**Who it is for**
- Suppliers to machine builders, whose customers fit it into small robot arms, camera heads and valve drives.
- These machines already have pockets for standard-size servos. Builders want more torque without redrawing them.

**Product**
- A standard-size brushless servo with TTL serial control and a PWM input, multi-turn.

**Ratings at 8.4 V**
- Stall torque 45 kg cm (4.41 N m), also against a 25 mm horn.
- 1.3 N m continuous with the servo screwed to a metal plate of 100 x 100 x 3 mm, in air up to 40 °C.
- Carries 4.5 kg on a 25 mm horn.
- 530 degrees per second unloaded.
- At least five turns each way. Knows its angle within a turn at switch-on.
- Free play at the horn at most 1 degree.
- Supply 6.0 to 8.4 V, at most 6 A.

**Must fit**
- Plate cut-out 40.5 x 20.5 mm, with four M4 screws on 48 x 10 mm.
- Horns with the 25-tooth servo spline, 5.9 mm across and 4 mm deep, held by an M3 screw.
- Keyed four-way plug at 2.54 mm pitch, on a lead of about 300 mm that leaves at a short end.

**Limits**
- Length 60 mm over everything but the lead.
- 30 mm below the mounting plane and 18 mm above it.
- Mass 100 g.
- Dust and splashes to IP54.
- The gears can be regreased with hand tools, without unsoldering.

**Volume and cost**
- 5,000 a year.
- Works cost at most €60, with no more than €15,000 of tooling in total.
- Processes and suppliers are open.

# The design

**A ratio between 306 and 317**

Stall sizes nearly everything. On a 25 mm horn, 4.41 N m is 4.41 / 0.025 = 176 N across the end of the shaft. The 4.5 kg load is only 4.5 x 9.81 x 0.025 = 1.10 N m, inside the continuous rating. At the mounting screws the stall torque alone is 4.41 / 0.048 = 92 N on each end of the servo; with the horn's pull, the end nearer the shaft can see about 215 N.

The cut-out leaves a body 20 mm wide, so the motor can be about 16 mm across. I take a bought brushless motor of 16 x 15 mm: 28,000 rpm, 20 mN m at 7 A, and 6 mN m continuously. If each greased mesh passes 92%, four pass 72%. Stall torque then asks for a ratio of at least 4.41 / (0.020 x 0.72) = 306, and 530 degrees per second allows at most 317.

Three meshes would be cheaper. They would pass 78% and need a ratio of only 283. If the last keeps a ratio of 3.3, the other two need 9.3 each. An 8-tooth pinion then wants a 74-tooth wheel, which at module 0.3 is over 22 mm across, wider than the case. So I use four: 8:48, 12:48, 9:36 and 10:33, together 316.8.

In a row, their centres add up to 8.4 + 9 + 9 + 10.9 = 37.3 mm before any wheel's radius is counted, too long for a 40 mm body. I fold the train instead. The first and third gears turn on one fixed pin 10.9 mm from the output. The second gear stands 9 mm beyond them, almost over the motor's shaft. A tower on the gear deck carries its lower bush above the motor pinion, and the second gear's wheel is a bell that turns over the tower.

**535 N on one tooth**

The output wheel is 17.1 mm across the tips in a room 17.6 mm wide, as large as it can sensibly be. Its teeth carry 4.41 / 0.00825 = 535 N at stall. I estimate 910 MPa at their roots and 2,360 MPa on the flanks, still to be tested. That calls for case-hardened steel, so all gears are 16MnCr5, hobbed from bar. Sintered wheels would need a press tool for each shape, which the tooling budget won't carry.

The pinions are shifted outward, which thickens the metal round their bores. The second pinion has a root of only 2.96 mm, so it stays solid and has its own 1.98 mm journals. Each of the first three wheels is a separate piece pressed onto the turned-down teeth of its pinion. Cut in one piece, every pinion would need room for the hob to run out beside its wheel, and the stack has no height for that.

The pin is hardened 100Cr6, 1.99 mm across, cut from wire and ground. Its foot is pressed into a steel seat in the deck, and its top stands in a bronze bush. I estimate 920 MPa of bending at stall, also to be tested. The two gears on it have bores of 2.03 mm, reamed before hardening. Honing afterwards would give less play than this 0.04 mm but adds an operation, and the cost aim decides against it.

The output gear, shaft and spline are one piece in two 6 x 13 x 3.5 mm ball bearings, 14 mm apart at their middles. The tooth force along the line of action is 4.41 / 0.00775 = 569 N, about half on each bearing. The horn's pull acts 5.35 mm above the middle of the upper bearing and adds 176 x 19.35 / 14 = 243 N. In the worst direction the upper one sees about 520 N against a static rating of 440 N, a safety of 0.85, where slow turning asks for about 0.5.

**A case that aligns bearings and sheds heat**

The upper and lower bearings sit in different case pieces, so the joint has to line them up. A lip on the middle case enters the top case with 0.02 mm of play a side. In each piece the locating face is held within 0.015 mm of the bearing seat and cut in the same set-up.

Running at 1.3 N m loses about 7 W by my estimate. A plastic case would hold that heat in. Zinc would turn roughly 37 g of aluminium case into 90 g and break the mass limit. Die-cast aluminium needs three tools, and the seats would still be milled. So top case, middle case and bottom cover are milled from 6061-T6 and anodised. The motor sits in a 16.04 mm bore of the middle case, with 1.6 mm of wall left behind the outside grooves.

Four M2 x 28 screws run from the bottom cover through the middle case and 5.5 mm into the top case. They lie outside the case seals, so their heads need none. The seals are thin O-rings round both lips, another round the shaft, and a moulded rubber strain relief squeezed into a notch in the end wall.

**Knowing the angle over ten turns**

The usual potentiometer is cheap but ends within a turn. An encoder on the motor alone would not know the horn's angle at switch-on and would leave the gear play outside the loop. I bond a magnet into the foot of the output shaft, 0.75 mm above a magnetic angle chip. The chip's board screws up under the deck and plugs into the main board.

The main board lies under the motor, whose pins solder straight into it, with a PET film between them. Its six transistors face down onto a silicone pad, squeezed from 1.5 to 1.2 mm against the cover. Stall needs 7 A x 0.9 ohm = 6.3 V, or 75% duty, so the supply gives 5.25 A. The flat 22 AWG lead has four cores: supply, ground, bus and PWM. No wire crosses the moving joint.

**Putting it together**

Bushes, pin seat and lower bearing go into the cases first. The motor enters from below and is screwed to the deck. The first gear slides under the tower, and the pin is pressed through it into its seat. Then come the second gear, output, third gear and a shim, all greased, and the top case. From below follow the sensor board, the main board with its lead, and the cover. For regreasing, the four screws come out and the top case lifts off, because the shaft is a sliding fit in the upper bearing.

**Against the brief**

- Stall torque: 0.020 x 316.8 x 0.72 = 4.56 N m, only 3% in hand and resting on the 72%. To be tested.
- Continuous 1.3 N m: takes 5.7 of the motor's 6 mN m. On the plate I estimate 4 K/W, so 7 W gives 28 K, or 68 °C in air at 40 °C. How much hotter the winding gets has to be worked out. To be tested. In free air expect half duty.
- 4.5 kg at 25 mm: 1.10 N m, within the continuous rating, so it passes or fails with it.
- Speed: 28,000 / 316.8 x 6 = 530 degrees per second, with nothing in hand for friction in the gears, so it is missed. The motor has to be wound for more than 28,000 rpm, which puts more than 7 A through the transistors at stall. To be tested.
- Turns: the mechanism meets this, as it has no stop. Counting five each way is left to the controller's program, to be tested. The count is lost without power; the angle within a turn is not.
- Free play: estimated 0.8 degrees, to be tested.
- Supply: 5.25 A for a standing stall at 8.4 V. Turning at full motor current, or stalled at 6.3 V, it would draw up to 7 A, or more with the faster winding, so the controller caps it at 6 A and some torque is lost. To be tested.
- Cut-out and screws: the 40 x 20 mm body fits the 40.5 x 20.5 mm opening, and the 4.4 mm holes on 48 x 10 mm take the M4 screws. The strain relief stands 6.1 mm out, so the servo must be tipped in with the rubber giving way. To be tried on a plate.
- Spline and plug: 25 teeth, 5.92 mm across and 4 mm proud, with an M3 thread; four keyed ways at 2.54 mm. Met.
- Serial and PWM control: each has its core, but controller, gate driver and bus buffer aren't in the model yet. The new board layout must place them.
- Size: 54 mm long (limit 60), 26.4 mm below the mounting plane (30) and 15.9 mm above it (18), met.
- Mass: my estimates run from 78 to 87 g, under 100. To be weighed.
- IP54: to be tested.
- Regreasing: a hex key frees the top case and nothing is unsoldered, so met. Taking the first gear out would mean pulling the pin from its press fit.
- Cost: not costed, neither the €60 nor the €15,000 for hobs, broaches and the rubber mould. Both need quotes before release. Hobbed gears, a milled case, plain bearings on the inner axes and reamed bores serve the cost aim.

The weak spots are the output flanks, at 2,360 of about 2,400 MPa, and the upper bearing. The flanks need a full tooth calculation before release, and wider teeth if it fails. The controller's program cuts a stall back after 0.6 s, with no fuse or hardware trip behind it. If the program hangs, a stalled servo keeps taking 44 W and can start a fire. The main board needs a fuse in the supply, and a trip on winding temperature that works without the program.

There is no brake either, so position is held only under power, and a load can drop on someone's hand. Whenever drive or supply is lost, the board must brake the motor through resistors, as a plain short at full speed would draw 8.4 / 0.9 = 9.3 A. With the gears' friction that puts up to 9.3 / 7 x 0.020 x 316.8 / 0.72 = 11.7 N m on the output teeth, over two and a half times the stall torque. Set for 4.41 N m at full speed, 28% of it friction, the brake lets the 4.5 kg sink at up to 1.10 / (4.41 x 0.72) x 530 = 184 degrees per second, to be tested.

The model below has none of these changes yet. Next:

1. Measure the gears' drag and choose the winding. Release waits for this.
2. Size the fuse, the temperature trip and the brake's resistors for that winding, then lay out the main board afresh and find room for them. Release waits for this too.

design.py (build123d, millimetres) builds the pieces and their assembly, and ends with product, the parts list, where each made piece names the folder of its shop programs. Its other words: bodies: what moves as one, the first standing still; joins: how the copies of a body hold; joints: a tree, each at 0 in the pose drawn; couples: gears, screws, belts and cables; cables: drawn only; order: each copy with the way it comes from, and how far; show: about six seconds of the product at work; yearly: how many are made in a year; spec: the ratings, loads, sizes and flows of such a product; drives: what moves each axis; tools: tool points with their payload; tolerances: datums, sizes and fits that matter, by piece. Part 1 of 2:

FILE: design.py
"""Standard-size brushless serial servo: 45 kg cm at 8.4 V, multi-turn, four spur stages in a milled case."""

import math
from collections import namedtuple

from build123d import *


# Case, outside
BODY_L, BODY_W = 40, 20
COVER_H, MIDDLE_H, TOP_H = 6.5, 18.2, 12.6
NEAR_R, FAR_BEVEL, FAR_R = 4, 2, 2.5  # corners at the lead's end; at the far end under and over the tabs
COVER_CHAMFER, TOP_CHAMFER = 1.8, 1.5
BOSS_D, BOSS_H, BOSS_CHAMFER, SHAFT_HOLE_D = 14, 1, 0.6, 6.3
GROOVES, GROOVE_W, GROOVE_PITCH, GROOVE_DEPTH, GROOVE_FIRST = 6, 1, 2.6, 0.4, 2.3
TAB_SPAN, TAB_T, TAB_RISE, TAB_R, TAB_CHAMFER = 54, 2.2, 1.7, 1.5, 0.3
TAB_PLAIN_L, RUN_OUT_R = 42.4, 0.8  # between the tabs' chamfers, which run out in a cone
BLEND_R = 0.3  # at the roots of tabs and boss
MOUNT_PITCH_X, MOUNT_PITCH_Y, MOUNT_D, MOUNT_SLOT_W = 48, 10, 4.4, 2.6  # standard servo mounting, 48 x 10
SCREW_NEAR_X, SCREW_FAR_X, SCREW_Y = -17.2, 17.5, 7.6
RECESS_W, RECESS_DEPTH, RECESS_RUN = 4, 2.2, 4
OUTPUT_X = -9.4
CASE_SCREWS = [(x, y) for x in (SCREW_NEAR_X, SCREW_FAR_X) for y in (-SCREW_Y, SCREW_Y)]

# Case joints
WALL, ROOM_R, SCREW_LAND = 1.2, 3.6, 2.05  # the covers' room: wall, corner radius, distance from the screws
LIP_PLAY, LIP_INSET = 0.02, 0.6  # the lips' outer and inner face, measured from the room's wall
LIP_TOLERANCE, COVER_PLAY = 0.015, 0.05  # the upper lip lines up the gears' bearings; the bottom cover carries none, and its room is wider
UPPER_LIP_H, LOWER_LIP_H = 2.2, 2.1  # the upper lip guides the top case over 1.5; the lower one is also the main board's stop
SILL_FROM_X, SILL_TO_X, SILL_H = -17.8, -5.5, 0.6  # where the output wheel passes over it, the upper lip only backs the seal
SEAL_CORD, SEAL_GROOVE_W, SEAL_GROOVE_DEPTH = 0.5, 0.6, 0.4  # 20% squeeze; the screws lie outside the seals
CASE_THREAD, CASE_SCREW_L, CASE_HOLE_D = 2, 28, 2.2  # M2
CASE_TAP_D, CASE_THREAD_DEPTH, CASE_DRILL_DEPTH = 1.6, 6.2, 7.6
COVER_FLOOR, COVER_LEDGE, WELL_INSET, WELL_R = 1.3, 3, 1.2, 3  # the cover's well clears chamfer and recesses
LEAD_IN, SMALL_LEAD_IN = 0.3, 0.2  # chamfers at lips and bearing seats, and at bushes

# Gear train, 317 to 1. The pinions are shifted out, which thickens the rims round their bores, and their tips are turned down
Stage = namedtuple("Stage", "module pinion wheel centres shift tip_d backlash")
Gear = namedtuple("Gear", "module teeth shift tip_d root_d thinning")
STAGE_1 = Stage(module=0.3, pinion=8, wheel=48, centres=8.4, shift=0.5, tip_d=3.2, backlash=0.03)
STAGE_2 = Stage(module=0.3, pinion=12, wheel=48, centres=9, shift=0.8, tip_d=4.6, backlash=0.03)
STAGE_3 = Stage(module=0.4, pinion=9, wheel=36, centres=9, shift=0.45, tip_d=4.7, backlash=0.03)
STAGE_4 = Stage(module=0.5, pinion=10, wheel=33, centres=10.9, shift=0.7, tip_d=6.55, backlash=0.02)
PRESSURE_ANGLE = 20
WHEEL_1_T, WHEEL_2_T, WHEEL_3_T, WHEEL_4_T = 0.8, 1.1, 2.5, 4.7  # a low first gear keeps the centre pin's lever short
MOTOR_PINION_L, PINION_1_L, PINION_2_L, PINION_3_L = 1.4, 2.2, 5.1, 7.5  # over the teeth
THRUST_L, THRUST_1_D, THRUST_2_D = 0.2, 3.2, 2.8  # collars that keep the first and second pinion's teeth off their neighbours
STUB_1_D, STUB_2_D, STUB_3_D = 4.2, 4.1, 5.8  # the pinions' teeth are turned down to this inside their wheels
PILOT_1_D, PILOT_2_D, PILOT_3_D = 3.5, 3.4, 4.8  # the wheels' holes before broaching
STUB_PRESS, STUB_CHAMFER = 0.02, 0.1  # the press keeps a wheel on its shoulder, and the stub's teeth carry the torque
BELL_D, BELL_BORE, BELL_SKIRT, BELL_CROWN = 8.8, 7, 3.75, 2.3  # the second wheel turns over the deck's tower
GEAR_BORE = 2.03
PIN_D, PIN_CHAMFER, CENTRE_PIN_L, JOURNAL_2_D, JOURNAL_2_L = 1.99, 0.2, 16, 1.98, 2.7  # centre pin, and the second pinion's own journals, ground h5
BUSH_BORE, BUSH_D, BUSH_L, BUSH_FLANGE_D = 2.01, 4, 2.4, 5
PIN_SEAT_BORE, PIN_SEAT_D, PIN_SEAT_L, PIN_SEAT_FLANGE_D = 2, 5, 2.9, 5.8
PIN_FOOT_D = 2.01  # the centre pin's foot is pressed into its seat, flush with the lower end
FLANGE_T, BUSH_PRESS, PIN_SEAT_PRESS, REAMER_RUN = 0.3, 0.017, 0.02, 0.5  # bushes and pin seat are s6 in H7, and their holes deeper by the reamer's run
SHIM_BORE, SHIM_D, SHIM_T, END_PLAY = 2.05, 3.5, 0.2, 0.02  # the shim is chosen to leave 0.1 on the centre pin

CENTRE_X = OUTPUT_X + STAGE_4.centres
REAR_X = CENTRE_X + STAGE_3.centres
MOTOR_X = CENTRE_X + STAGE_1.centres

# Output gear
SPLINE_TEETH, SPLINE_D, SPLINE_ROOT_D, SPLINE_LAND = 25, 5.92, 5.3, 0.16  # 25T servo spline, with grooves of 90 degrees
SPLINE_PROUD, SPLINE_CHAMFER, HORN_SINK_D = 4, 0.5, 3.8
HORN_THREAD, HORN_THREAD_DEPTH, HORN_TAP_D, HORN_DRILL_DEPTH = 3, 6, 2.5, 8  # M3 for the horn's screw
HORN_R = 25  # where the load hangs on the user's horn
FOOT_L, NECK_L, COLLAR_D, COLLAR_L, COLLAR_R = 5.2, 2.8, 6.6, 2.9, 0.4  # 0.1 of end play between the bearings
MAGNET_D, MAGNET_T, MAGNET_SEAT_D, MAGNET_SEAT_DEPTH = 4, 2, 4.1, 1  # half of it stands clear of the steel
BEARING_BORE, BEARING_D, BEARING_W, JOURNAL_D = 6, 13, 3.5, 5.99  # two 618/6 on g6 journals, so the top case lifts off by hand
INNER_RING_T, RING_GAP, SEAT_PRESS = 1, 0.1, 0.01  # the seats are N7
UPPER_SEAT_DEPTH, RING_RELIEF_D, RING_RELIEF_DEPTH = 3.2, 11, 0.2  # the seats' shoulders touch the outer rings only
SHAFT_SEAL_CORD, SHAFT_SEAL_GROOVE_D, SHAFT_SEAL_GROOVE_W = 0.8, 7.4, 0.9

# Inside of the cases
GEAR_ROOM_DEPTH, DECK_SINK, DECK_T = 8.8, 2, 3
TOWER_D, TOWER_H = 6.4, 4.6  # holds the second gear's lower bush over the motor pinion
UNDERCUT_D, UNDERCUT_H = 15.2, 1.4  # the first wheel reaches under the tower
PINION_ROOM_D, PINION_ROOM_H = 4, 1.9
BAY_FROM_X, BAY_TO_X, BAY_R, BAY_DEPTH = -17.1, 0.3, 3, 7.5  # its roof is the sensor board's seat
CHIP_ROOM_W, CHIP_ROOM_L, CHIP_ROOM_R, CHIP_ROOM_DEPTH = 8.6, 16, 2.6, 2.4
FOOT_HOLE_D = 6.5  # close round the output's foot, to keep the grease off the sensor
TAIL_ROOM_L, TAIL_ROOM_W = 10.8, 5.4  # clears the pin header's solder joints
SMALL_THREAD, SMALL_SCREW_L, SMALL_HOLE_D, SMALL_SINK_D, SMALL_SINK_DEPTH = 1.6, 4, 1.8, 3.9, 1.5  # M1.6
SMALL_TAP_D, SMALL_THREAD_DEPTH, SMALL_DRILL_DEPTH = 1.25, 3.6, 4.4
SENSOR_SCREW_PITCH, SENSOR_SCREW_Y, MOTOR_SCREW_PITCH = 11.6, -3, 11

# Motor
MOTOR_D, MOTOR_L, MOTOR_SEAT_D, MOTOR_EDGE, MOTOR_THREAD_DEPTH = 16, 15, 16.04, 0.3, 3
MOTOR_NOSE_D, MOTOR_NOSE_H, MOTOR_SHAFT_D, MOTOR_SHAFT_L = 3.8, 0.8, 1, 4.4
PEG_X, PEG_D, PEG_H, PEG_HOLE_D = 6, 1.5, 1.5, 1.55  # a peg on the motor's face clocks its pins to the main board
SHAFT_FLAT, MOTOR_PILOT_D, BOND_PLAY = 0.4, 0.8, 0.03  # the flat, from the axis, drives the pinion; its hole before broaching; room for the bond
ROTOR_D, ROTOR_L, AIR_GAP, MOTOR_END_T = 7, 10, 0.2, 0.5
MOTOR_PIN_L, PHASE_PIN_D, SIGNAL_PIN_D, PIN_HOLE_PLAY = 2.2, 0.8, 0.4, 0.3  # the pins are pointed
PHASE_PINS = [(5.8, 3.2 * k) for k in (-1, 0, 1)]  # from the motor's axis
SIGNAL_PINS = [*[(-7, 1.27 * k) for k in (-2, -1, 0, 1, 2)], (-2.5, -7)]  # five of the Hall sensors, one of the winding's thermistor

# Boards
BOARD_T, BOARD_PLAY, BOARD_HOLE_D = 1, 0.2, 1
SENSOR_BOARD_L, SENSOR_BOARD_W, SENSOR_BOARD_CORNER, SENSOR_BOARD_R = 14.8, 15.2, 3.75, 2.7  # at least 0.28 clear of the bay all round
SENSOR_HOLE_D = 1.7  # close holes, which centre the sensor within 0.05
HEADER_PITCH, HEADER_WAYS, HEADER_Y, HEADER_PIN, HEADER_OUT, HEADER_TAIL = 2.54, 4, 5, 0.64, 4.5, 2.2  # tails trimmed
SOCKET_W, SOCKET_H, SOCKET_SLOT, SOCKET_DEPTH, SOCKET_LEG = 2.5, 5.7, 0.9, 4.7, (0.6, 0.25)
SOCKET_FUNNEL = 0.4  # the header enters first, and leads the main board onto the motor's pins
CHIP_BODY, CHIP_SPAN, CHIP_PITCH, CHIP_LEG = (3.9, 4.9, 1.75), 6, 1.27, (0.4, 0.2)  # SOIC-8
FET_SIDE, FET_H, FET_LOW_X, FET_HIGH_X, FET_ROW_PITCH = 3.3, 0.9, 7.3, 12, 4.2
PAD_L, PAD_W, PAD_T, PAD_R = 9, 12.4, 1.5, 1  # thermal pad, squeezed to 1.2
FILM_L, FILM_W, FILM_T, FILM_R = 10.4, 12.8, 0.2, 3
LEAD_PAD_X, LEAD_PAD_PITCH = -12, 1.9
TRANSISTORS = [(x, FET_ROW_PITCH * k) for x in (FET_LOW_X, FET_HIGH_X) for k in (-1, 0, 1)]

# Strain relief, lead and plug
NOSE_L, NOSE_TIP, NOSE_ROOT = 4.2, (7, 3), (7.2, 3.2)
COLLAR_T, COLLAR_SIZE, COLLAR_GAP = 1.4, (7.8, 3.8), 0.5
RELIEF_R, RELIEF_EDGE = 0.6, 0.25
NOTCH_W, NOTCH_H, NECK_SQUEEZE = 7, 2.6, 0.3  # the notch in the end wall squeezes the rubber by 15 to 20%, onto the lead
HOOK_T, HOOK_RISE, TONGUE_L, TONGUE_DROP = 1, 0.8, 2.5, 1  # hold the strain relief from inside
CORES, CORE_D, CORE_WEB = 4, 1.3, 0.5
PLUG_L, PLUG_T, PLUG_KEY, PLUG_DEPTH, PLUG_X = 14, 2.6, 0.6, 6.5, -56  # four ways at 2.54

# Screw heads
HEAD_D, HEAD_H, HEAD_R, KNURLS, KNURL_DEPTH, KNURL_L = 3.8, 2, 0.5, 36, 0.08, 1.5
HEX_AF, HEX_DEPTH, PAN_D, PAN_H, CROSS = 1.5, 1.1, 3.2, 1.3, (1.6, 0.4, 0.8)

# Heights over the floor
MIDDLE_Z = COVER_H
TOP_Z = MIDDLE_Z + MIDDLE_H
DECK_H = MIDDLE_H - DECK_SINK
DECK_Z = MIDDLE_Z + DECK_H
CEILING_Z = TOP_Z + GEAR_ROOM_DEPTH
TIP_Z = TOP_Z + TOP_H + BOSS_H + SPLINE_PROUD
UPPER_BEARING_Z = CEILING_Z + UPPER_SEAT_DEPTH - BEARING_W
SEAL_TOP_Z = CEILING_Z + UPPER_SEAT_DEPTH + RING_RELIEF_DEPTH + SHAFT_SEAL_GROOVE_W
MOTOR_Z = DECK_Z - DECK_T
TOWER_Z = DECK_Z + TOWER_H
GEAR_1_Z = DECK_Z + FLANGE_T + END_PLAY
GEAR_2_Z = TOWER_Z + FLANGE_T + END_PLAY + THRUST_L
GEAR_3_Z = GEAR_1_Z + PINION_1_L + THRUST_L + END_PLAY
SHIM_Z = CEILING_Z - FLANGE_T - END_PLAY - SHIM_T
BOARD_Z = MIDDLE_Z - LOWER_LIP_H - BOARD_T
SENSOR_Z = MIDDLE_Z + BAY_DEPTH - BOARD_T
LEAD_Z = MIDDLE_Z + NOTCH_H / 2
RELIEF_L = COLLAR_GAP + COLLAR_T + NOSE_L
OUTPUT_L = TIP_Z - DECK_Z
SPLINE_L = TIP_Z - SEAL_TOP_Z
HEADER_XS = [(k - (HEADER_WAYS - 1) / 2) * HEADER_PITCH for k in range(HEADER_WAYS)]
LEAD_PADS = [(LEAD_PAD_X, (k - (CORES - 1) / 2) * LEAD_PAD_PITCH) for k in range(CORES)]
SENSOR_SCREWS = [(OUTPUT_X + side * SENSOR_SCREW_PITCH / 2, SENSOR_SCREW_Y) for side in (-1, 1)]
MOTOR_SCREWS = [(MOTOR_X, side * MOTOR_SCREW_PITCH / 2) for side in (-1, 1)]

UP = (Align.CENTER, Align.CENTER, Align.MIN)
DOWN = (Align.CENTER, Align.CENTER, Align.MAX)


# ---------------------------------------------------------------- outlines
def rounded(corners, z=0):
    """A flat outline at height z from its corners (x, y, radius), counter-clockwise."""
    with BuildSketch(Plane.XY.offset(z)) as outline:
        Polygon(*[(x, y) for x, y, _ in corners], align=None)
        for x, y, radius in corners:
            if radius > 0:
                fillet(outline.vertices().sort_by_distance((x, y, 0))[0], radius)
    return outline.sketch


def both_sides(half):
    """The corners on the -y side, from -x to +x, and their mirror images."""
    return half + [(x, -y, radius) for x, y, radius in reversed(half)]


def rectangle_plan(length, width, radius, x=0):
    return both_sides([(x - length / 2, -width / 2, radius), (x + length / 2, -width / 2, radius)])


def body_plan(inset=0):
    """The case under the tabs: round corners at the lead's end, bevels at the far end."""
    x, y = BODY_L / 2 - inset, BODY_W / 2 - inset
    bevel = FAR_BEVEL - inset * (2 - math.sqrt(2))
    return both_sides([(-x, -y, NEAR_R - inset), (x - bevel, -y, 0), (x, bevel - y, 0)])


def head_plan():
    """The case over the tabs."""
    return both_sides([(-BODY_L / 2, -BODY_W / 2, NEAR_R), (BODY_L / 2, -BODY_W / 2, FAR_R)])


def room_plan(inset=0, radius=None):
    """The sealed room, which passes inside the four case screws."""
    x, y = BODY_L / 2 - WALL - inset, BODY_W / 2 - WALL - inset
    near, far = (abs(screw) + SCREW_Y - (SCREW_LAND + inset) * math.sqrt(2) for screw in (SCREW_NEAR_X, SCREW_FAR_X))
    r = ROOM_R - inset if radius is None else radius
    return both_sides([(-x, x - near, r), (y - near, -y, r), (far - y, -y, r), (x, x - far, r)])


def bay_plan():
    """The electronics bay beside the motor."""
    (end_x, end_y, _), side, *_ = room_plan(LIP_INSET)
    return both_sides([(BAY_FROM_X, end_y + end_x - BAY_FROM_X, BAY_R), side, (BAY_TO_X, side[1], BAY_R)])


def chip_room_plan():
    return rectangle_plan(CHIP_ROOM_W, CHIP_ROOM_L, CHIP_ROOM_R, OUTPUT_X)


def tail_room_plan():
    return [(x, y + HEADER_Y, radius) for x, y, radius in rectangle_plan(TAIL_ROOM_L, TAIL_ROOM_W, CHIP_ROOM_R, OUTPUT_X)]


def sensor_board_plan():
    x, y, c, r = SENSOR_BOARD_L / 2, SENSOR_BOARD_W / 2, SENSOR_BOARD_CORNER, SENSOR_BOARD_R
    return both_sides([(-x, c - y, r), (c - x, -y, r), (x - c, -y, r), (x, c - y, r)])


def tab_outline(z=0):
    with BuildSketch(Plane.XY.offset(z)) as tabs:
        RectangleRounded(TAB_SPAN, BODY_W, TAB_R)
        with GridLocations(MOUNT_PITCH_X, MOUNT_PITCH_Y, 2, 2):
            Circle(MOUNT_D / 2, mode=Mode.SUBTRACT)
        with GridLocations(TAB_SPAN, MOUNT_PITCH_Y, 2, 2):
            Rectangle(TAB_SPAN - MOUNT_PITCH_X, MOUNT_SLOT_W, mode=Mode.SUBTRACT)
    return tabs.sketch


def polar(radius, angle):
    return radius * math.cos(angle), radius * math.sin(angle)


def involute(angle):
    return math.tan(angle) - angle


def ratio(stage):
    return stage.wheel / stage.pinion


def gear_of(stage, teeth, shift, tip_d=None):
    m = stage.module
    return Gear(m, teeth, shift, tip_d or m * (teeth + 2 + 2 * shift), m * (teeth - 2.5 + 2 * shift), stage.backlash / 2)


def pinion(stage):
    return gear_of(stage, stage.pinion, stage.shift, stage.tip_d)


def wheel(stage):
    """The wheel takes the shift that the centres leave for it."""
    angle, teeth = math.radians(PRESSURE_ANGLE), stage.pinion + stage.wheel
    working = math.acos(stage.module * teeth / 2 * math.cos(angle) / stage.centres)
    both = teeth * (involute(working) - involute(angle)) / (2 * math.tan(angle))
    return gear_of(stage, stage.wheel, round(both - stage.shift, 3))


def toothed(gear, z=0):
    """An involute outline with a tooth on +x."""
    module, teeth, shift, tip_d, root_d, thinning = gear
    angle, pitch_r = math.radians(PRESSURE_ANGLE), module * teeth / 2
    base_r, root_r, tip_r = pitch_r * math.cos(angle), root_d / 2, tip_d / 2
    thickness = module * (math.pi / 2 + 2 * shift * math.tan(angle)) - thinning

    def half(r):
        return thickness / (2 * pitch_r) + involute(angle) - involute(math.acos(min(1, base_r / r)))

    flank = [root_r + (tip_r - root_r) * k / 5 for k in range(6)]
    step = 2 * math.pi / teeth
    with BuildSketch(Plane.XY.offset(z)) as outline:
        with BuildLine():
            for at in (k * step for k in range(teeth)):
                Spline([polar(r, at - half(r)) for r in flank])
                ThreePointArc([polar(tip_r, at + side * half(tip_r)) for side in (-1, 0, 1)])
                Spline([polar(r, at + half(r)) for r in reversed(flank)])
                ThreePointArc([polar(root_r, at + turn) for turn in (half(root_r), step / 2, step - half(root_r))])
        make_face()
    return outline.sketch


def stub_hole(stage, stub_d, z=0):
    """The toothed hole by which a wheel is pressed onto its pinion's stub."""
    return toothed(pinion(stage)._replace(tip_d=stub_d), z)


def flatted(play=0, z=0):
    """The motor's shaft where the pinion sits, larger across by play."""
    with BuildSketch(Plane.XY.offset(z)) as outline:
        Circle((MOTOR_SHAFT_D + play) / 2)
        with Locations((SHAFT_FLAT + play / 2, 0)):
            Rectangle(MOTOR_SHAFT_D, MOTOR_SHAFT_D, align=(Align.MIN, Align.CENTER), mode=Mode.SUBTRACT)
    return outline.sketch


def spline_outline(z=0):
    """The serration, with a tooth toward -y."""
    step, land = 2 * math.pi / SPLINE_TEETH, SPLINE_LAND / SPLINE_D
    tooth = [(SPLINE_ROOT_D, -step / 2), (SPLINE_D, -land), (SPLINE_D, land)]
    with BuildSketch(Plane.XY.offset(z)) as outline:
        Polygon(*[polar(d / 2, k * step + turn - math.pi / 2) for k in range(SPLINE_TEETH) for d, turn in tooth], align=None)
    return outline.sketch


def section(*points):
    """Half a round piece's section from its points (radius, height)."""
    with BuildSketch(Plane.XZ) as half:
        Polygon(*points, align=None)
    return half.sketch


def ring_section(d, z, size):
    """What a chamfer takes off the upper outer edge, at diameter d and height z; a negative size, off the lower one."""
    return section((d / 2 - abs(size), z), (d / 2 + abs(size), z - 2 * size), (d / 2 + abs(size), z))


def underside(z=0):
    """Holes made here run upward; x stays, y is mirrored."""
    return Plane(origin=(0, 0, z), x_dir=(1, 0, 0), z_dir=(0, 0, -1))


# ---------------------------------------------------------------- cases
def make_top_case():
    """The origin lies in the joint face."""
    tab_top, seat_top = TAB_RISE + TAB_T, GEAR_ROOM_DEPTH + UPPER_SEAT_DEPTH
    with BuildPart() as case:
        # body over the tabs, blended into a plate that is then trimmed to the body's width
        with Locations((0, 0, TAB_RISE)):
            Box(TAB_PLAIN_L, 2 * BODY_W, TAB_T, align=UP)
        extrude(rounded(head_plan(), tab_top), TOP_H - tab_top)
        fillet(case.faces().filter_by_position(Axis.Z, tab_top, tab_top)[0].inner_wires()[0].edges(), BLEND_R)
        Box(TAB_PLAIN_L, BODY_W, TOP_H, align=UP, mode=Mode.INTERSECT)
        chamfer(case.edges().group_by(Axis.Z)[-1], TOP_CHAMFER)
        with Locations((OUTPUT_X, 0, TOP_H)):
            Cylinder(BOSS_D / 2, BOSS_H, align=UP)
        fillet(case.faces().filter_by_position(Axis.Z, TOP_H, TOP_H)[0].inner_wires()[0].edges(), BLEND_R)
        chamfer(case.edges().group_by(Axis.Z)[-1], BOSS_CHAMFER)
        # tabs, with their edges broken up to the body, and the body under them
        with BuildPart() as tabs:
            extrude(tab_outline(TAB_RISE), TAB_T)
            chamfer(tabs.edges().filter_by(Axis.Z, reverse=True), TAB_CHAMFER)
        for face in (underside(TAB_RISE), Plane.XY.offset(tab_top)):
            with Locations(face), GridLocations(TAB_PLAIN_L, BODY_W + 2 * (RUN_OUT_R - TAB_CHAMFER), 2, 2):
                Cone(0, RUN_OUT_R, RUN_OUT_R, align=DOWN, mode=Mode.SUBTRACT)
        extrude(rounded(body_plan()), TAB_RISE)
        # gear room and the step for the case seal
        extrude(rounded(room_plan()), GEAR_ROOM_DEPTH, mode=Mode.SUBTRACT)
        extrude(rounded(room_plan(-SEAL_GROOVE_W)), SEAL_GROOVE_DEPTH, mode=Mode.SUBTRACT)
        # seats of the upper bearing, the shaft's O-ring and the two pin bushes
        with Locations(underside(GEAR_ROOM_DEPTH)):
            with Locations((OUTPUT_X, 0)):
                CounterSinkHole((BEARING_D - SEAT_PRESS) / 2, BEARING_D / 2 + LEAD_IN, UPPER_SEAT_DEPTH, 90)
            with Locations((CENTRE_X, 0), (REAR_X, 0)):
                CounterSinkHole(BUSH_D / 2, BUSH_D / 2 + SMALL_LEAD_IN, BUSH_L + REAMER_RUN, 90)
        with Locations((OUTPUT_X, 0, seat_top)):
            Cylinder(RING_RELIEF_D / 2, RING_RELIEF_DEPTH, align=UP, mode=Mode.SUBTRACT)
            Cylinder(SHAFT_SEAL_GROOVE_D / 2, RING_RELIEF_DEPTH + SHAFT_SEAL_GROOVE_W, align=UP, mode=Mode.SUBTRACT)
            Hole(SHAFT_HOLE_D / 2, TOP_H)
        # threads of the case screws
        with Locations(*CASE_SCREWS):
            Cylinder(CASE_THREAD / 2, CASE_THREAD_DEPTH, align=UP, mode=Mode.SUBTRACT)
            Cylinder(CASE_TAP_D / 2, CASE_DRILL_DEPTH, align=UP, mode=Mode.SUBTRACT)
    return case.part


def make_middle_case():
    """The origin lies in the lower joint face."""
    roof = DECK_H - DECK_T
    with BuildPart() as case:
        extrude(rounded(body_plan()), MIDDLE_H)
        for z in (GROOVE_FIRST + k * GROOVE_PITCH for k in range(GROOVES)):
            extrude(rounded(body_plan(), z) - rounded(body_plan(GROOVE_DEPTH), z), GROOVE_W, mode=Mode.SUBTRACT)
        # locating lips, and the sunk gear deck
        extrude(rounded(room_plan(LIP_PLAY), -LOWER_LIP_H), LOWER_LIP_H + MIDDLE_H + UPPER_LIP_H)
        levels = case.edges().group_by(Axis.Z)
        chamfer(levels[0] + levels[-1], LEAD_IN)
        extrude(rounded(room_plan(LIP_INSET)), -LOWER_LIP_H, mode=Mode.SUBTRACT)
        extrude(rounded(room_plan(LIP_INSET), DECK_H), DECK_SINK + UPPER_LIP_H, mode=Mode.SUBTRACT)
        with Locations((SILL_FROM_X, 0, MIDDLE_H + SILL_H)):
            Box(SILL_TO_X - SILL_FROM_X, BODY_W, UPPER_LIP_H, align=(Align.MIN, Align.CENTER, Align.MIN), mode=Mode.SUBTRACT)
        # tower, undercut for the first wheel
        with Locations((REAR_X, 0, DECK_H)):
            Cylinder(TOWER_D / 2, TOWER_H, align=UP)
        with Locations((CENTRE_X, 0, DECK_H)):
            Cylinder(UNDERCUT_D / 2, UNDERCUT_H, align=UP, mode=Mode.SUBTRACT)
        # motor seat, with the hole for its peg and the room for its pinion under the tower
        with Locations((MOTOR_X, 0)):
            Cylinder(MOTOR_SEAT_D / 2, roof, align=UP, mode=Mode.SUBTRACT)
            Cylinder(PINION_ROOM_D / 2, DECK_H + PINION_ROOM_H, align=UP, mode=Mode.SUBTRACT)
        with Locations((MOTOR_X + PEG_X, 0, DECK_H)):
            Hole(PEG_HOLE_D / 2, DECK_T)
        # electronics bay, room for the angle sensor, and the strain relief's notch
        extrude(rounded(bay_plan()), BAY_DEPTH, mode=Mode.SUBTRACT)
        for plan in (chip_room_plan(), tail_room_plan()):
            extrude(rounded(plan, BAY_DEPTH), CHIP_ROOM_DEPTH, mode=Mode.SUBTRACT)
        with Locations((BAY_FROM_X, 0, NOTCH_H)):
            Box(BODY_L + 2 * BAY_FROM_X, NOTCH_W, NOTCH_H + LOWER_LIP_H, align=DOWN, mode=Mode.SUBTRACT)
        with Locations(*[(x, y, BAY_DEPTH) for x, y in SENSOR_SCREWS]):
            Cylinder(SMALL_THREAD / 2, SMALL_THREAD_DEPTH, align=UP, mode=Mode.SUBTRACT)
            Cylinder(SMALL_TAP_D / 2, SMALL_DRILL_DEPTH, align=UP, mode=Mode.SUBTRACT)
        # holes for the lower bearing, the pin seat, the tower's bush and the motor screws
        with Locations((OUTPUT_X, 0, DECK_H)):
            CounterSinkHole((BEARING_D - SEAT_PRESS) / 2, BEARING_D / 2 + LEAD_IN, BEARING_W, 90)
            Hole(RING_RELIEF_D / 2, BEARING_W + RING_RELIEF_DEPTH)
            Hole(FOOT_HOLE_D / 2, DECK_H - BAY_DEPTH)
        with Locations((CENTRE_X, 0, DECK_H)):
            CounterSinkHole(PIN_SEAT_D / 2, PIN_SEAT_D / 2 + SMALL_LEAD_IN, PIN_SEAT_L + REAMER_RUN, 90)
        with Locations((REAR_X, 0, DECK_H + TOWER_H)):
            CounterSinkHole(BUSH_D / 2, BUSH_D / 2 + SMALL_LEAD_IN, BUSH_L + REAMER_RUN, 90)
        with Locations(*[(x, y, DECK_H) for x, y in MOTOR_SCREWS]):
            Hole(SMALL_HOLE_D / 2, DECK_T)
            Hole(SMALL_SINK_D / 2, SMALL_SINK_DEPTH)
        with Locations(*CASE_SCREWS):
            Hole(CASE_HOLE_D / 2, MIDDLE_H)
    return case.part


def make_bottom_cover():
    with BuildPart() as cover:
        extrude(rounded(body_plan()), COVER_H)
        chamfer(cover.edges().group_by(Axis.Z)[0], COVER_CHAMFER)
        # recesses of the screw heads, open toward the corners
        with BuildSketch():
            for x, y in CASE_SCREWS:
                way = math.atan2(math.copysign(1, y), math.copysign(1, x))
                with Locations(Vector(x, y) + polar(RECESS_RUN / 2, way)):
                    SlotCenterToCenter(RECESS_RUN, RECESS_W, rotation=math.degrees(way))
        extrude(amount=RECESS_DEPTH, mode=Mode.SUBTRACT)
        # screw holes
        with Locations(*CASE_SCREWS):
            Hole(CASE_HOLE_D / 2, COVER_H)
        # step for the case seal, room for the board, well for the parts under it
        extrude(rounded(room_plan(-SEAL_GROOVE_W), COVER_H), -SEAL_GROOVE_DEPTH, mode=Mode.SUBTRACT)
        extrude(rounded(room_plan(-COVER_PLAY), COVER_LEDGE), COVER_H, mode=Mode.SUBTRACT)
        extrude(rounded(room_plan(WELL_INSET, WELL_R), COVER_FLOOR), COVER_H, mode=Mode.SUBTRACT)
    return cover.part


# ---------------------------------------------------------------- gears
def make_output_gear():
    """Wheel, shaft and spline in one. The origin lies on the lower bearing."""
    journal, collar, foot = JOURNAL_D / 2, COLLAR_D / 2, -FOOT_L
    wheel_top, spline_from = NECK_L + WHEEL_4_T, OUTPUT_L - SPLINE_L
    collar_top = wheel_top + COLLAR_L
    with BuildPart() as gear:
        # wheel, foot, neck, collar and upper journal
        extrude(toothed(wheel(STAGE_4), NECK_L), WHEEL_4_T)
        revolve(section((0, foot), (journal - LEAD_IN, foot), (journal, foot + LEAD_IN), (journal, 0), (collar, 0),
                        (collar, collar_top), (journal, collar_top), (journal, spline_from), (0, spline_from)), Axis.Z)
        for z in (NECK_L, wheel_top):
            fillet(gear.edges().filter_by_position(Axis.Z, z, z).filter_by(GeomType.CIRCLE).sort_by(SortBy.RADIUS)[0], COLLAR_R)
        extrude(spline_outline(spline_from), SPLINE_L)
        revolve(ring_section(SPLINE_D, OUTPUT_L, SPLINE_CHAMFER), Axis.Z, mode=Mode.SUBTRACT)
        with Locations((0, 0, OUTPUT_L)):
            CounterSinkHole(HORN_THREAD / 2, HORN_SINK_D / 2, HORN_THREAD_DEPTH, 90)
            Hole(HORN_TAP_D / 2, HORN_DRILL_DEPTH)
        # the magnet's seat
        with Locations((0, 0, foot)):
            Hole(MAGNET_SEAT_D / 2, MAGNET_SEAT_DEPTH)
    return gear.part


def stub_waste(stage, stub_d, stub_l):
    """What is turned off a pinion's teeth from z = 0 to stub_l."""
    stub_r = (stub_d + STUB_PRESS) / 2
    return section((stub_r - STUB_CHAMFER, 0), (stage.tip_d, 0), (stage.tip_d, stub_l), (stub_r, stub_l), (stub_r, STUB_CHAMFER))


def make_first_pinion():
    with BuildPart() as gear:
        extrude(toothed(pinion(STAGE_2)), PINION_1_L)
        revolve(stub_waste(STAGE_2, STUB_1_D, WHEEL_1_T), Axis.Z, mode=Mode.SUBTRACT)
        Cylinder(THRUST_1_D / 2, PINION_1_L + THRUST_L, align=UP)
        Hole(GEAR_BORE / 2)
    return gear.part


def make_second_pinion():
    """It is cut on its own shaft, as a bore would leave no rim. The origin lies where the teeth begin."""
    with BuildPart() as gear:
        extrude(toothed(pinion(STAGE_3)), PINION_2_L)
        revolve(stub_waste(STAGE_3, STUB_2_D, BELL_CROWN), Axis.Z, mode=Mode.SUBTRACT)
        with Locations((0, 0, PINION_2_L / 2)):
            Cylinder(THRUST_2_D / 2, PINION_2_L + 2 * THRUST_L)
            Cylinder(JOURNAL_2_D / 2, PINION_2_L + 2 * (THRUST_L + JOURNAL_2_L))
        levels = gear.edges().group_by(Axis.Z)
        chamfer(levels[0] + levels[-1], PIN_CHAMFER)
    return gear.part


def make_third_pinion():
    with BuildPart() as gear:
        extrude(toothed(pinion(STAGE_4)), PINION_3_L)
        revolve(stub_waste(STAGE_4, STUB_3_D, WHEEL_3_T), Axis.Z, mode=Mode.SUBTRACT)
        Hole(GEAR_BORE / 2)
    return gear.part


def make_first_wheel():
    with BuildPart() as gear:
        extrude(toothed(wheel(STAGE_1)), WHEEL_1_T)
        Hole(PILOT_1_D / 2)
        extrude(stub_hole(STAGE_2, STUB_1_D), WHEEL_1_T, mode=Mode.SUBTRACT)
    return gear.part


def make_second_wheel():
    """A bell with the teeth at its mouth."""
    with BuildPart() as gear:
        extrude(toothed(wheel(STAGE_2)), WHEEL_2_T)
        Cylinder(BELL_D / 2, BELL_SKIRT + BELL_CROWN, align=UP)
        Hole(BELL_BORE / 2, BELL_SKIRT)
        Hole(PILOT_2_D / 2)
        extrude(stub_hole(STAGE_3, STUB_2_D, BELL_SKIRT), BELL_CROWN, mode=Mode.SUBTRACT)
    return gear.part


def make_third_wheel():
    with BuildPart() as gear:
        extrude(toothed(wheel(STAGE_3)), WHEEL_3_T)
        Hole(PILOT_3_D / 2)
        extrude(stub_hole(STAGE_4, STUB_3_D), WHEEL_3_T, mode=Mode.SUBTRACT)
    return gear.part


def make_motor_pinion():
    with BuildPart() as gear:
        extrude(toothed(pinion(STAGE_1)), MOTOR_PINION_L)
        extrude(flatted(BOND_PLAY), MOTOR_PINION_L, mode=Mode.SUBTRACT)
    return gear.part


def make_centre_pin():
    with BuildPart() as pin:
        Cylinder(PIN_D / 2, CENTRE_PIN_L, align=UP)
        Cylinder(PIN_FOOT_D / 2, PIN_SEAT_L, align=UP)
        levels = pin.edges().group_by(Axis.Z)
        chamfer(levels[0] + levels[-1], PIN_CHAMFER)
    return pin.part


def flanged_bush(bore, outside, length, flange_d):
    """The origin lies under the flange, which is the gear's thrust face."""
    with BuildPart() as bush:
        Cylinder(outside / 2, length, align=DOWN)
        chamfer(bush.edges().group_by(Axis.Z)[0], SMALL_LEAD_IN)
        Cylinder(flange_d / 2, FLANGE_T, align=UP)
        with Locations((0, 0, FLANGE_T)):
            CounterSinkHole(bore / 2, bore / 2 + STUB_CHAMFER, FLANGE_T + length, 90)
    return bush.part


def make_pin_bush():
    return flanged_bush(BUSH_BORE, BUSH_D + BUSH_PRESS, BUSH_L, BUSH_FLANGE_D)


def make_pin_seat():
    return flanged_bush(PIN_SEAT_BORE, PIN_SEAT_D + PIN_SEAT_PRESS, PIN_SEAT_L, PIN_SEAT_FLANGE_D)


# ---------------------------------------------------------------- boards and soft pieces
def make_main_board():
    with BuildPart() as board:
        extrude(rounded(room_plan(BOARD_PLAY)), BOARD_T)
        with Locations(*LEAD_PADS, *[(OUTPUT_X + x, HEADER_Y) for x in HEADER_XS]):
            Hole(BOARD_HOLE_D / 2)
        for pins, d in ((PHASE_PINS, PHASE_PIN_D), (SIGNAL_PINS, SIGNAL_PIN_D)):
            with Locations(*[(MOTOR_X + x, y) for x, y in pins]):
                Hole((d + PIN_HOLE_PLAY) / 2)
    return board.part


def make_sensor_board():
    """The origin lies on the output's axis."""
    with BuildPart() as board:
        extrude(rounded(sensor_board_plan()), BOARD_T)
        with Locations(*[(x - OUTPUT_X, y) for x, y in SENSOR_SCREWS]):
            Hole(SENSOR_HOLE_D / 2)
        with Locations(*[(x, HEADER_Y) for x in HEADER_XS]):
            Hole(BOARD_HOLE_D / 2)
    return board.part


def make_strain_relief():
    """The origin lies in the case's end face; the nose points to -x."""
    neck_l, neck_w, neck_h = BODY_L / 2 + BAY_FROM_X, NOTCH_W + NECK_SQUEEZE, NOTCH_H + NECK_SQUEEZE
    with BuildPart() as relief:
        with BuildSketch(Plane.YZ.offset(-COLLAR_GAP)):
            RectangleRounded(*COLLAR_SIZE, RELIEF_R)
        extrude(amount=-COLLAR_T)
        fillet(relief.edges().filter_by(Plane.YZ), RELIEF_EDGE)
        for x, size in ((-RELIEF_L, NOSE_TIP), (NOSE_L - RELIEF_L, NOSE_ROOT)):
            with BuildSketch(Plane.YZ.offset(x)):
                RectangleRounded(*size, RELIEF_R)
        loft()
        fillet(relief.edges().group_by(Axis.X)[0], RELIEF_EDGE)
        # the neck, chamfered to lead it into the notch; the hook over the wall, and the tongue that closes the gap in the lip
        with BuildSketch(Plane.YZ.offset(-COLLAR_GAP)) as neck:
            Rectangle(neck_w, neck_h)
            chamfer(neck.vertices().group_by(Axis.Y)[-1], NECK_SQUEEZE)
        extrude(amount=COLLAR_GAP + neck_l)
        with Locations((neck_l + HOOK_T, 0, -neck_h / 2)):
            Box(HOOK_T, neck_w, neck_h + HOOK_RISE, align=(Align.MAX, Align.CENTER, Align.MIN))
            Box(TONGUE_L, neck_w, TONGUE_DROP, align=(Align.MAX, Align.CENTER, Align.MAX))
        extrude(lead_passage(), RELIEF_L, both=True, mode=Mode.SUBTRACT)
    return relief.part


def lead_passage():
    """The flat lead's own section, so that the rubber fills its grooves."""
    with BuildSketch(Plane.YZ) as passage:
        Rectangle((CORES - 1) * CORE_D, CORE_WEB)
        with GridLocations(CORE_D, 0, CORES, 1):
            Circle(CORE_D / 2)
    return passage.sketch


def make_thermal_pad():
    with BuildPart() as pad:
        extrude(rounded(rectangle_plan(PAD_L, PAD_W, PAD_R)), PAD_T)
    return pad.part


def make_insulating_film():
    """It covers the motor's rear between the two rows of pins."""
    with BuildPart() as film:
        extrude(rounded(rectangle_plan(FILM_L, FILM_W, FILM_R)), FILM_T)
    return film.part


# ---------------------------------------------------------------- bought pieces
def make_motor_stator():
    """The origin lies in the mounting face."""
    with BuildPart() as motor:
        Cylinder(MOTOR_D / 2, MOTOR_L, align=DOWN)
        chamfer(motor.edges().filter_by(GeomType.CIRCLE), MOTOR_EDGE)
        Cylinder(MOTOR_NOSE_D / 2, MOTOR_NOSE_H, align=UP)
        with Locations((PEG_X, 0)):
            Cylinder(PEG_D / 2, PEG_H, align=UP)
        chamfer(motor.edges().group_by(Axis.Z)[-1], LEAD_IN)
        with Locations((0, 0, -MOTOR_L / 2)):
            Cylinder(ROTOR_D / 2 + AIR_GAP, ROTOR_L + 2 * AIR_GAP, mode=Mode.SUBTRACT)
        Hole(MOTOR_SHAFT_D / 2 + 2 * END_PLAY, MOTOR_L)
        with GridLocations(0, MOTOR_SCREW_PITCH, 1, 2):
            Hole(SMALL_THREAD / 2, MOTOR_THREAD_DEPTH + MOTOR_END_T)
        for pins, d in ((PHASE_PINS, PHASE_PIN_D), (SIGNAL_PINS, SIGNAL_PIN_D)):
            with Locations(*[(x, y, d - MOTOR_L - MOTOR_PIN_L) for x, y in pins]):
                Cylinder(d / 2, MOTOR_PIN_L - d, align=UP)
                Cone(d / 8, d / 2, d, align=DOWN)
    return motor.part


def make_motor_rotor():
    shoulder = MOTOR_SHAFT_L - MOTOR_PINION_L
    with BuildPart() as rotor:
        with Locations((0, 0, -MOTOR_L / 2)):
            Cylinder(ROTOR_D / 2, ROTOR_L)
        with Locations((0, 0, shoulder)):
            Cylinder(MOTOR_SHAFT_D / 2, shoulder + MOTOR_L - AIR_GAP, align=DOWN)
        extrude(flatted(z=shoulder), MOTOR_PINION_L)
    return rotor.part


def ring(bore, outside, width, edge=0):
    with BuildPart() as piece:
        Cylinder(outside / 2, width, align=UP)
        if edge:
            chamfer(piece.edges().filter_by(GeomType.CIRCLE), edge)
        Hole(bore / 2, width)
    return piece.part


def make_inner_ring():
    return ring(BEARING_BORE, BEARING_BORE + 2 * INNER_RING_T, BEARING_W)


def make_outer_ring():
    return ring(BEARING_BORE + 2 * INNER_RING_T + RING_GAP, BEARING_D, BEARING_W, RING_GAP)


def make_shim():
    return ring(SHIM_BORE, SHIM_D, SHIM_T)


def make_magnet():
    with BuildPart() as magnet:
        Cylinder(MAGNET_D / 2, MAGNET_T, align=UP)
        chamfer(magnet.edges().filter_by(GeomType.CIRCLE), RING_GAP)
    return magnet.part


def make_shaft_seal():
    with BuildPart() as seal:
        Torus((BEARING_BORE + SHAFT_SEAL_CORD) / 2, SHAFT_SEAL_CORD / 2)
    return seal.part


def make_case_seal():
    """A round ring as it lies, stretched round a lip."""
    path = rounded(room_plan(LIP_PLAY - SEAL_CORD / 2)).wire()
    with BuildPart() as seal:
        with BuildSketch(Plane(path @ 0, z_dir=path % 0)):
            Circle(SEAL_CORD / 2)
        sweep(path=path)
    return seal.part


def make_case_screw():
    with BuildPart() as screw:
        Cylinder(HEAD_D / 2, HEAD_H, align=UP)
        fillet(screw.edges().group_by(Axis.Z)[-1], HEAD_R)
        with BuildSketch():
            with PolarLocations(HEAD_D / 2, KNURLS):
                RegularPolygon(KNURL_DEPTH, 4)
        extrude(amount=KNURL_L, mode=Mode.SUBTRACT)
        with BuildSketch(Plane.XY.offset(HEAD_H)):
            RegularPolygon(HEX_AF / 2, 6, major_radius=False)
        extrude(amount=-HEX_DEPTH, mode=Mode.SUBTRACT)
        Cylinder(CASE_THREAD / 2, CASE_SCREW_L, align=DOWN)
        chamfer(screw.edges().group_by(Axis.Z)[0], PIN_CHAMFER)
    return screw.part


def make_small_screw():
    with BuildPart() as screw:
        Cylinder(PAN_D / 2, PAN_H, align=UP)
        fillet(screw.edges().group_by(Axis.Z)[-1], PAN_H / 2)
        with Locations((0, 0, PAN_H)):
            for turn in (0, 90):
                Box(*CROSS, rotation=(0, 0, turn), align=DOWN, mode=Mode.SUBTRACT)
        Cylinder(SMALL_THREAD / 2, SMALL_SCREW_L, align=DOWN)
        chamfer(screw.edges().group_by(Axis.Z)[0], PIN_CHAMFER)
    return screw.part


def make_transistor():
    with BuildPart() as transistor:
        Box(FET_SIDE, FET_SIDE, FET_H, align=DOWN)
    return transistor.part


def make_angle_sensor():
    with BuildPart() as chip:
        Box(*CHIP_BODY, align=UP)
        with GridLocations(0, CHIP_PITCH, 1, 4):
            Box(CHIP_SPAN, *CHIP_LEG, align=UP)
    return chip.part


def make_pin_header():
    """It hangs under the sensor board, whose underside is z = 0."""
    with BuildPart() as header:
        Box(HEADER_WAYS * HEADER_PITCH, HEADER_PITCH, HEADER_PITCH, align=DOWN)
        with Locations(*[(x, 0, HEADER_TAIL) for x in HEADER_XS]):
            Box(HEADER_PIN, HEADER_PIN, HEADER_TAIL + HEADER_PITCH + HEADER_OUT, align=DOWN)
    return header.part


def make_pin_socket():
    """It stands on the main board, whose top is z = 0."""
    with BuildPart() as socket:
        Box(HEADER_WAYS * HEADER_PITCH, SOCKET_W, SOCKET_H, align=UP)
        with GridLocations(HEADER_PITCH, 0, HEADER_WAYS, 1):
            Box(*SOCKET_LEG, HEADER_TAIL, align=DOWN)
        with Locations(*[(x, 0, SOCKET_H) for x in HEADER_XS]):
            Box(SOCKET_SLOT, SOCKET_SLOT, SOCKET_DEPTH, align=DOWN, mode=Mode.SUBTRACT)
        chamfer([edge for mouth in socket.faces().sort_by(Axis.Z)[-1].inner_wires() for edge in mouth.edges()], SOCKET_FUNNEL)
    return socket.part

def make_plug():
    """The lead enters at x = 0; two bevels key it."""
    with BuildPart() as plug:
        Box(PLUG_L, CORES * HEADER_PITCH, PLUG_T, align=(Align.MAX, Align.CENTER, Align.MIN))
        chamfer(plug.edges().filter_by(Axis.X).group_by(Axis.Z)[0], PLUG_KEY)
        with Locations(*[(-PLUG_L, y, PLUG_T / 2) for y in HEADER_XS]):
            Box(2 * PLUG_DEPTH, SOCKET_SLOT, SOCKET_SLOT, mode=Mode.SUBTRACT)
        with Locations(*[(-PLUG_L / 2 - HEADER_PITCH, y, PLUG_T) for y in HEADER_XS]):
            Box(HEADER_PITCH, CORE_D, PLUG_KEY, mode=Mode.SUBTRACT)  # windows of the contacts' latches
    return plug.part


# ---------------------------------------------------------------- assembly
def meshing(turn, stage, side):
    """How far a stage's pinion is turned to mesh with its wheel, which is turned by turn; it lies toward +x (side 1) or -x (side -1) of the wheel."""
    toward, back = (0, 180) if side > 0 else (180, 0)
    return (back + (180 - stage.wheel * (turn - toward)) / stage.pinion) % (360 / stage.pinion)


GEAR_3_TURN = meshing(0, STAGE_4, 1)
GEAR_2_TURN = meshing(GEAR_3_TURN, STAGE_3, 1)
GEAR_1_TURN = meshing(GEAR_2_TURN, STAGE_2, -1)
ROTOR_TURN = meshing(GEAR_1_TURN, STAGE_1, 1)

if __name__ == "__main__":
    FLIP = Rot(180, 0, 0)
    bush, case_seal, inner_ring, outer_ring = make_pin_bush(), make_case_seal(), make_inner_ring(), make_outer_ring()
    case_screw, small_screw, transistor = make_case_screw(), make_small_screw(), make_transistor()
    assembly = Compound(children=[
        Pos(0, 0, MIDDLE_Z) * make_middle_case(),  # Middle case-1
        Pos(0, 0, TOP_Z) * make_top_case(),  # Top case-1
        Pos(0, 0, 0) * make_bottom_cover(),  # Bottom cover-1
        *[Pos(x, y, RECESS_DEPTH) * FLIP * case_screw for x, y in CASE_SCREWS],  # Case screw
        *[Pos(0, 0, z) * case_seal for z in (MIDDLE_Z - SEAL_GROOVE_DEPTH / 2, TOP_Z + SEAL_GROOVE_DEPTH / 2)],  # Case seal
        Pos(OUTPUT_X, 0, DECK_Z) * make_output_gear(),  # Output gear-1
        Pos(OUTPUT_X, 0, DECK_Z - FOOT_L + MAGNET_SEAT_DEPTH - MAGNET_T) * make_magnet(),  # Magnet-1
        *[Pos(OUTPUT_X, 0, z) * inner_ring for z in (DECK_Z - BEARING_W, UPPER_BEARING_Z)],  # Inner ring
        *[Pos(OUTPUT_X, 0, z) * outer_ring for z in (DECK_Z - BEARING_W, UPPER_BEARING_Z)],  # Outer ring
        Pos(OUTPUT_X, 0, SEAL_TOP_Z - SHAFT_SEAL_GROOVE_W / 2) * make_shaft_seal(),  # Shaft seal-1
        Pos(REAR_X, 0, TOWER_Z) * bush,  # Pin bush-1
        *[Pos(x, 0, CEILING_Z) * FLIP * bush for x in (CENTRE_X, REAR_X)],  # Pin bush
        Pos(CENTRE_X, 0, DECK_Z) * make_pin_seat(),  # Pin seat-1
        Pos(CENTRE_X, 0, DECK_Z - PIN_SEAT_L) * make_centre_pin(),  # Centre pin-1
        Pos(CENTRE_X, 0, SHIM_Z) * make_shim(),  # Shim-1
        Pos(CENTRE_X, 0, GEAR_1_Z) * Rot(0, 0, GEAR_1_TURN) * make_first_wheel(),  # First wheel-1
        Pos(CENTRE_X, 0, GEAR_1_Z) * Rot(0, 0, GEAR_1_TURN) * make_first_pinion(),  # First pinion-1
        Pos(REAR_X, 0, GEAR_2_Z - BELL_SKIRT) * Rot(0, 0, GEAR_2_TURN) * make_second_wheel(),  # Second wheel-1
        Pos(REAR_X, 0, GEAR_2_Z) * Rot(0, 0, GEAR_2_TURN) * make_second_pinion(),  # Second pinion-1
        Pos(CENTRE_X, 0, GEAR_3_Z + PINION_3_L) * Rot(0, 0, GEAR_3_TURN) * FLIP * make_third_wheel(),  # Third wheel-1
        Pos(CENTRE_X, 0, GEAR_3_Z + PINION_3_L) * Rot(0, 0, GEAR_3_TURN) * FLIP * make_third_pinion(),  # Third pinion-1
        Pos(MOTOR_X, 0, MOTOR_Z) * make_motor_stator(),  # Motor stator-1
        Pos(MOTOR_X, 0, MOTOR_Z) * Rot(0, 0, ROTOR_TURN) * make_motor_rotor(),  # Motor rotor-1
        Pos(MOTOR_X, 0, MOTOR_Z + MOTOR_SHAFT_L - MOTOR_PINION_L) * Rot(0, 0, ROTOR_TURN) * make_motor_pinion(),  # Motor pinion-1
        *[Pos(x, y, DECK_Z - SMALL_SINK_DEPTH) * small_screw for x, y in MOTOR_SCREWS],  # Small screw
        *[Pos(x, y, SENSOR_Z) * FLIP * small_screw for x, y in SENSOR_SCREWS],  # Small screw
        Pos(MOTOR_X, 0, MOTOR_Z - MOTOR_L - FILM_T) * make_insulating_film(),  # Insulating film-1
        Pos(OUTPUT_X, 0, SENSOR_Z) * make_sensor_board(),  # Sensor board-1
        Pos(OUTPUT_X, 0, SENSOR_Z + BOARD_T) * make_angle_sensor(),  # Angle sensor-1
        Pos(OUTPUT_X, HEADER_Y, SENSOR_Z) * make_pin_header(),  # Pin header-1
        Pos(0, 0, BOARD_Z) * make_main_board(),  # Main board-1
        Pos(OUTPUT_X, HEADER_Y, BOARD_Z + BOARD_T) * make_pin_socket(),  # Pin socket-1
        *[Pos(x, y, BOARD_Z) * transistor for x, y in TRANSISTORS],  # Transistor
        Pos((FET_LOW_X + FET_HIGH_X) / 2, 0, COVER_FLOOR) * make_thermal_pad(),  # Thermal pad-1
        Pos(-BODY_L / 2, 0, LEAD_Z) * make_strain_relief(),  # Strain relief-1
        Pos(PLUG_X, 0, 0) * make_plug(),  # Plug-1
    ])


def copies(name, first, last):
    return [f"{name}-{k}" for k in range(first, last + 1)]


def step(names, way, travel):
    return {"put": names, "from": way, "travel": travel}


def core(k, finish):
    """One core of the lead, from its pad through the strain relief to the plug."""
    y, out = (k - (CORES - 1) / 2) * CORE_D, [-1, 0, 0]
    return {"d": CORE_D, "finish": finish, "through": [
        ["case", [*LEAD_PADS[k], BOARD_Z + BOARD_T], [0, 0, 1]],
        ["case", [BAY_FROM_X + HOOK_T, y, LEAD_Z], out],
        ["case", [-BODY_L / 2 - RELIEF_L, y, LEAD_Z], out],
        ["case", [-BODY_L, y, LEAD_Z], out],
        ["case", [PLUG_X, HEADER_XS[k], PLUG_T / 2], out]]}


def register(joint_z, seats_z, inset):
    """The flat sides by which top and middle case locate each other, held to the seats of the output's bearing and the second gear's bush."""
    corners, z = room_plan(inset), joint_z + (SEAL_GROOVE_DEPTH + SILL_H) / 2
    sides = [[(a[0] + b[0]) / 2, (a[1] + b[1]) / 2, z] for a, b in zip(corners, corners[1:] + corners[:1])]
    return {"datums": [[0, (WALL - SEAL_GROOVE_W - BODY_W) / 2, joint_z], [OUTPUT_X, 0, seats_z[0]], [REAR_X, 0, seats_z[1]]],
            "features": [{"at": side, "place": LIP_TOLERANCE} for side in sides]}


ABOVE, BELOW, Z = [0, 0, 1], [0, 0, -1], [0, 0, 1]
ALUMINIUM, BRONZE = "aluminium 6061-T6", "phosphor bronze"
GEAR_STEEL, PIN_STEEL, SEAT_STEEL = "case-hardening steel 16MnCr5", "bearing steel 100Cr6", "alloy steel 42CrMo4"
MOTOR = ("brushless inner-rotor motor 16 x 15, flatted shaft, locating peg, four poles, Hall sensors, NTC thermistor 10k B3435 in the winding, "
         "8.4 V, 28000 rpm, 0.9 ohm, rated 2.1 A at 6 mN m, peak 7 A at 20 mN m")
BEARING = "ball bearing 618/6, open, 6 x 13 x 3.5"

product = {
    "name": "Brushless serial servo, standard size, 45 kg cm",
    "yearly": 5000,
    "pieces": {
        "Middle case": {"folder": "middle_case", "material": ALUMINIUM, "finish": "#45d3e6 anodised"},
        "Top case": {"folder": "top_case", "material": ALUMINIUM, "finish": "black anodised"},
        "Bottom cover": {"folder": "bottom_cover", "material": ALUMINIUM, "finish": "black anodised"},
        "Output gear": {"folder": "output_gear", "material": GEAR_STEEL, "finish": "nickel"},
        "First wheel": {"folder": "first_wheel", "material": GEAR_STEEL, "finish": "steel"},
        "First pinion": {"folder": "first_pinion", "material": GEAR_STEEL, "finish": "steel"},
        "Second wheel": {"folder": "second_wheel", "material": GEAR_STEEL, "finish": "steel"},
        "Second pinion": {"folder": "second_pinion", "material": GEAR_STEEL, "finish": "steel"},
        "Third wheel": {"folder": "third_wheel", "material": GEAR_STEEL, "finish": "steel"},
        "Third pinion": {"folder": "third_pinion", "material": GEAR_STEEL, "finish": "steel"},
        "Motor pinion": {"folder": "motor_pinion", "material": GEAR_STEEL, "finish": "steel"},
        "Centre pin": {"folder": "centre_pin", "material": PIN_STEEL, "finish": "steel"},
        "Pin seat": {"folder": "pin_seat", "material": SEAT_STEEL, "finish": "steel"},
        "Pin bush": {"folder": "pin_bush", "material": BRONZE, "finish": "bronze"},
        "Main board": {"folder": "main_board", "material": "FR4", "finish": "green"},
        "Sensor board": {"folder": "sensor_board", "material": "FR4", "finish": "green"},
        "Strain relief": {"folder": "strain_relief", "material": "rubber NBR", "finish": "black rubber"},
        "Thermal pad": {"folder": "thermal_pad", "material": "silicone", "finish": "#7f9cc8 rubber"},  # a ceramic-filled grade
        "Insulating film": {"folder": "insulating_film", "material": "PET", "finish": "clear"},
        "Motor stator": {"bought": MOTOR, "material": "steel and copper", "finish": "steel", "grams": 15, "threads": [
            {"male": False, "d": SMALL_THREAD, "pitch": 0.35, "from": [0, y, 0], "to": [0, y, -MOTOR_THREAD_DEPTH]} for _, y in MOTOR_SCREWS]},
        "Motor rotor": {"bought": MOTOR, "material": "steel and neodymium", "finish": "steel", "grams": 3},
        "Inner ring": {"bought": BEARING, "material": "bearing steel", "finish": "steel", "grams": 0.6},
        "Outer ring": {"bought": BEARING, "material": "bearing steel", "finish": "steel", "grams": 1.3},
        "Shim": {"bought": "shim washer 2 x 3.5 x 0.2", "material": "spring steel", "finish": "steel", "grams": 0.01},
        "Magnet": {"bought": "encoder magnet, disc 4 x 2, magnetised across its diameter, neodymium N35SH for 150 C", "material": "neodymium magnet", "finish": "nickel", "grams": 0.19},
        "Case screw": {"bought": "ISO4762 M2x28", "finish": "blackened steel"},  # knurled, and longer than the standard lists M2
        "Small screw": {"bought": "ISO7045 M1.6x4", "finish": "steel"},
        "Case seal": {"bought": "O-ring 30 x 0.5 NBR", "material": "rubber NBR", "finish": "black rubber", "grams": 0.03},
        "Shaft seal": {"bought": "ORING 6x0.8"},
        "Transistor": {"bought": "N-channel MOSFET CSD17577Q3A 30 V, 3.3 x 3.3", "material": "epoxy and copper", "finish": "black plastic", "grams": 0.03},
        "Angle sensor": {"bought": "magnetic angle sensor MT6701CT 3.3 V, SOIC-8", "material": "epoxy and copper", "finish": "black plastic", "grams": 0.08},
        "Pin header": {"bought": "pin header 1x4, 2.54 mm pitch, tails trimmed", "material": "PBT and brass", "finish": "black plastic", "grams": 0.24},
        "Pin socket": {"bought": "pin socket 1x4, 2.54 mm pitch, 5.7 mm high, tails trimmed", "material": "PBT and bronze", "finish": "black plastic", "grams": 0.14},
        "Plug": {"bought": "keyed servo plug, 4 ways at 2.54 mm, crimped on a flat 22 AWG lead for 105 C", "material": "PA6 and bronze", "finish": "black plastic", "grams": 0.6},
    },
    "bodies": {
        "case": ["Middle case-1"],
        "output": ["Output gear-1", "Magnet-1", "Inner ring-1", "Inner ring-2"],
        "third gear": ["Third wheel-1", "Third pinion-1"],
        "second gear": ["Second wheel-1", "Second pinion-1"],
        "first gear": ["First wheel-1", "First pinion-1"],
        "rotor": ["Motor rotor-1", "Motor pinion-1"],
    },
    # Gears, pin and bearings run in MoS2 grease (friction 0.1 or less), and all eight screws are set in thread locker; neither is drawn
    "joins": [
        *[[f"{rank} wheel-1", f"{rank} pinion-1", "press"] for rank in ("First", "Second", "Third")],
        ["Motor pinion-1", "Motor rotor-1", "glue"],  # the flat drives it; retaining compound keeps it on the flat's shoulder
        ["Magnet-1", "Output gear-1", "glue"],
        ["Outer ring-1", "Middle case-1", "press"],
        ["Outer ring-2", "Top case-1", "press"],
        *[[name, "Middle case-1", "press"] for name in ("Pin seat-1", "Pin bush-1")],
        ["Centre pin-1", "Pin seat-1", "press"],
        *[[name, "Top case-1", "press"] for name in copies("Pin bush", 2, 3)],
        ["Insulating film-1", "Motor stator-1", "glue"],  # self-adhesive
        *[[name, "Sensor board-1", "solder"] for name in ("Angle sensor-1", "Pin header-1")],
        *[[name, "Main board-1", "solder"] for name in ("Motor stator-1", "Pin socket-1", *copies("Transistor", 1, 6))],
        ["Thermal pad-1", "Bottom cover-1", "glue"],  # it only clings by its own tack until it is squeezed
    ],
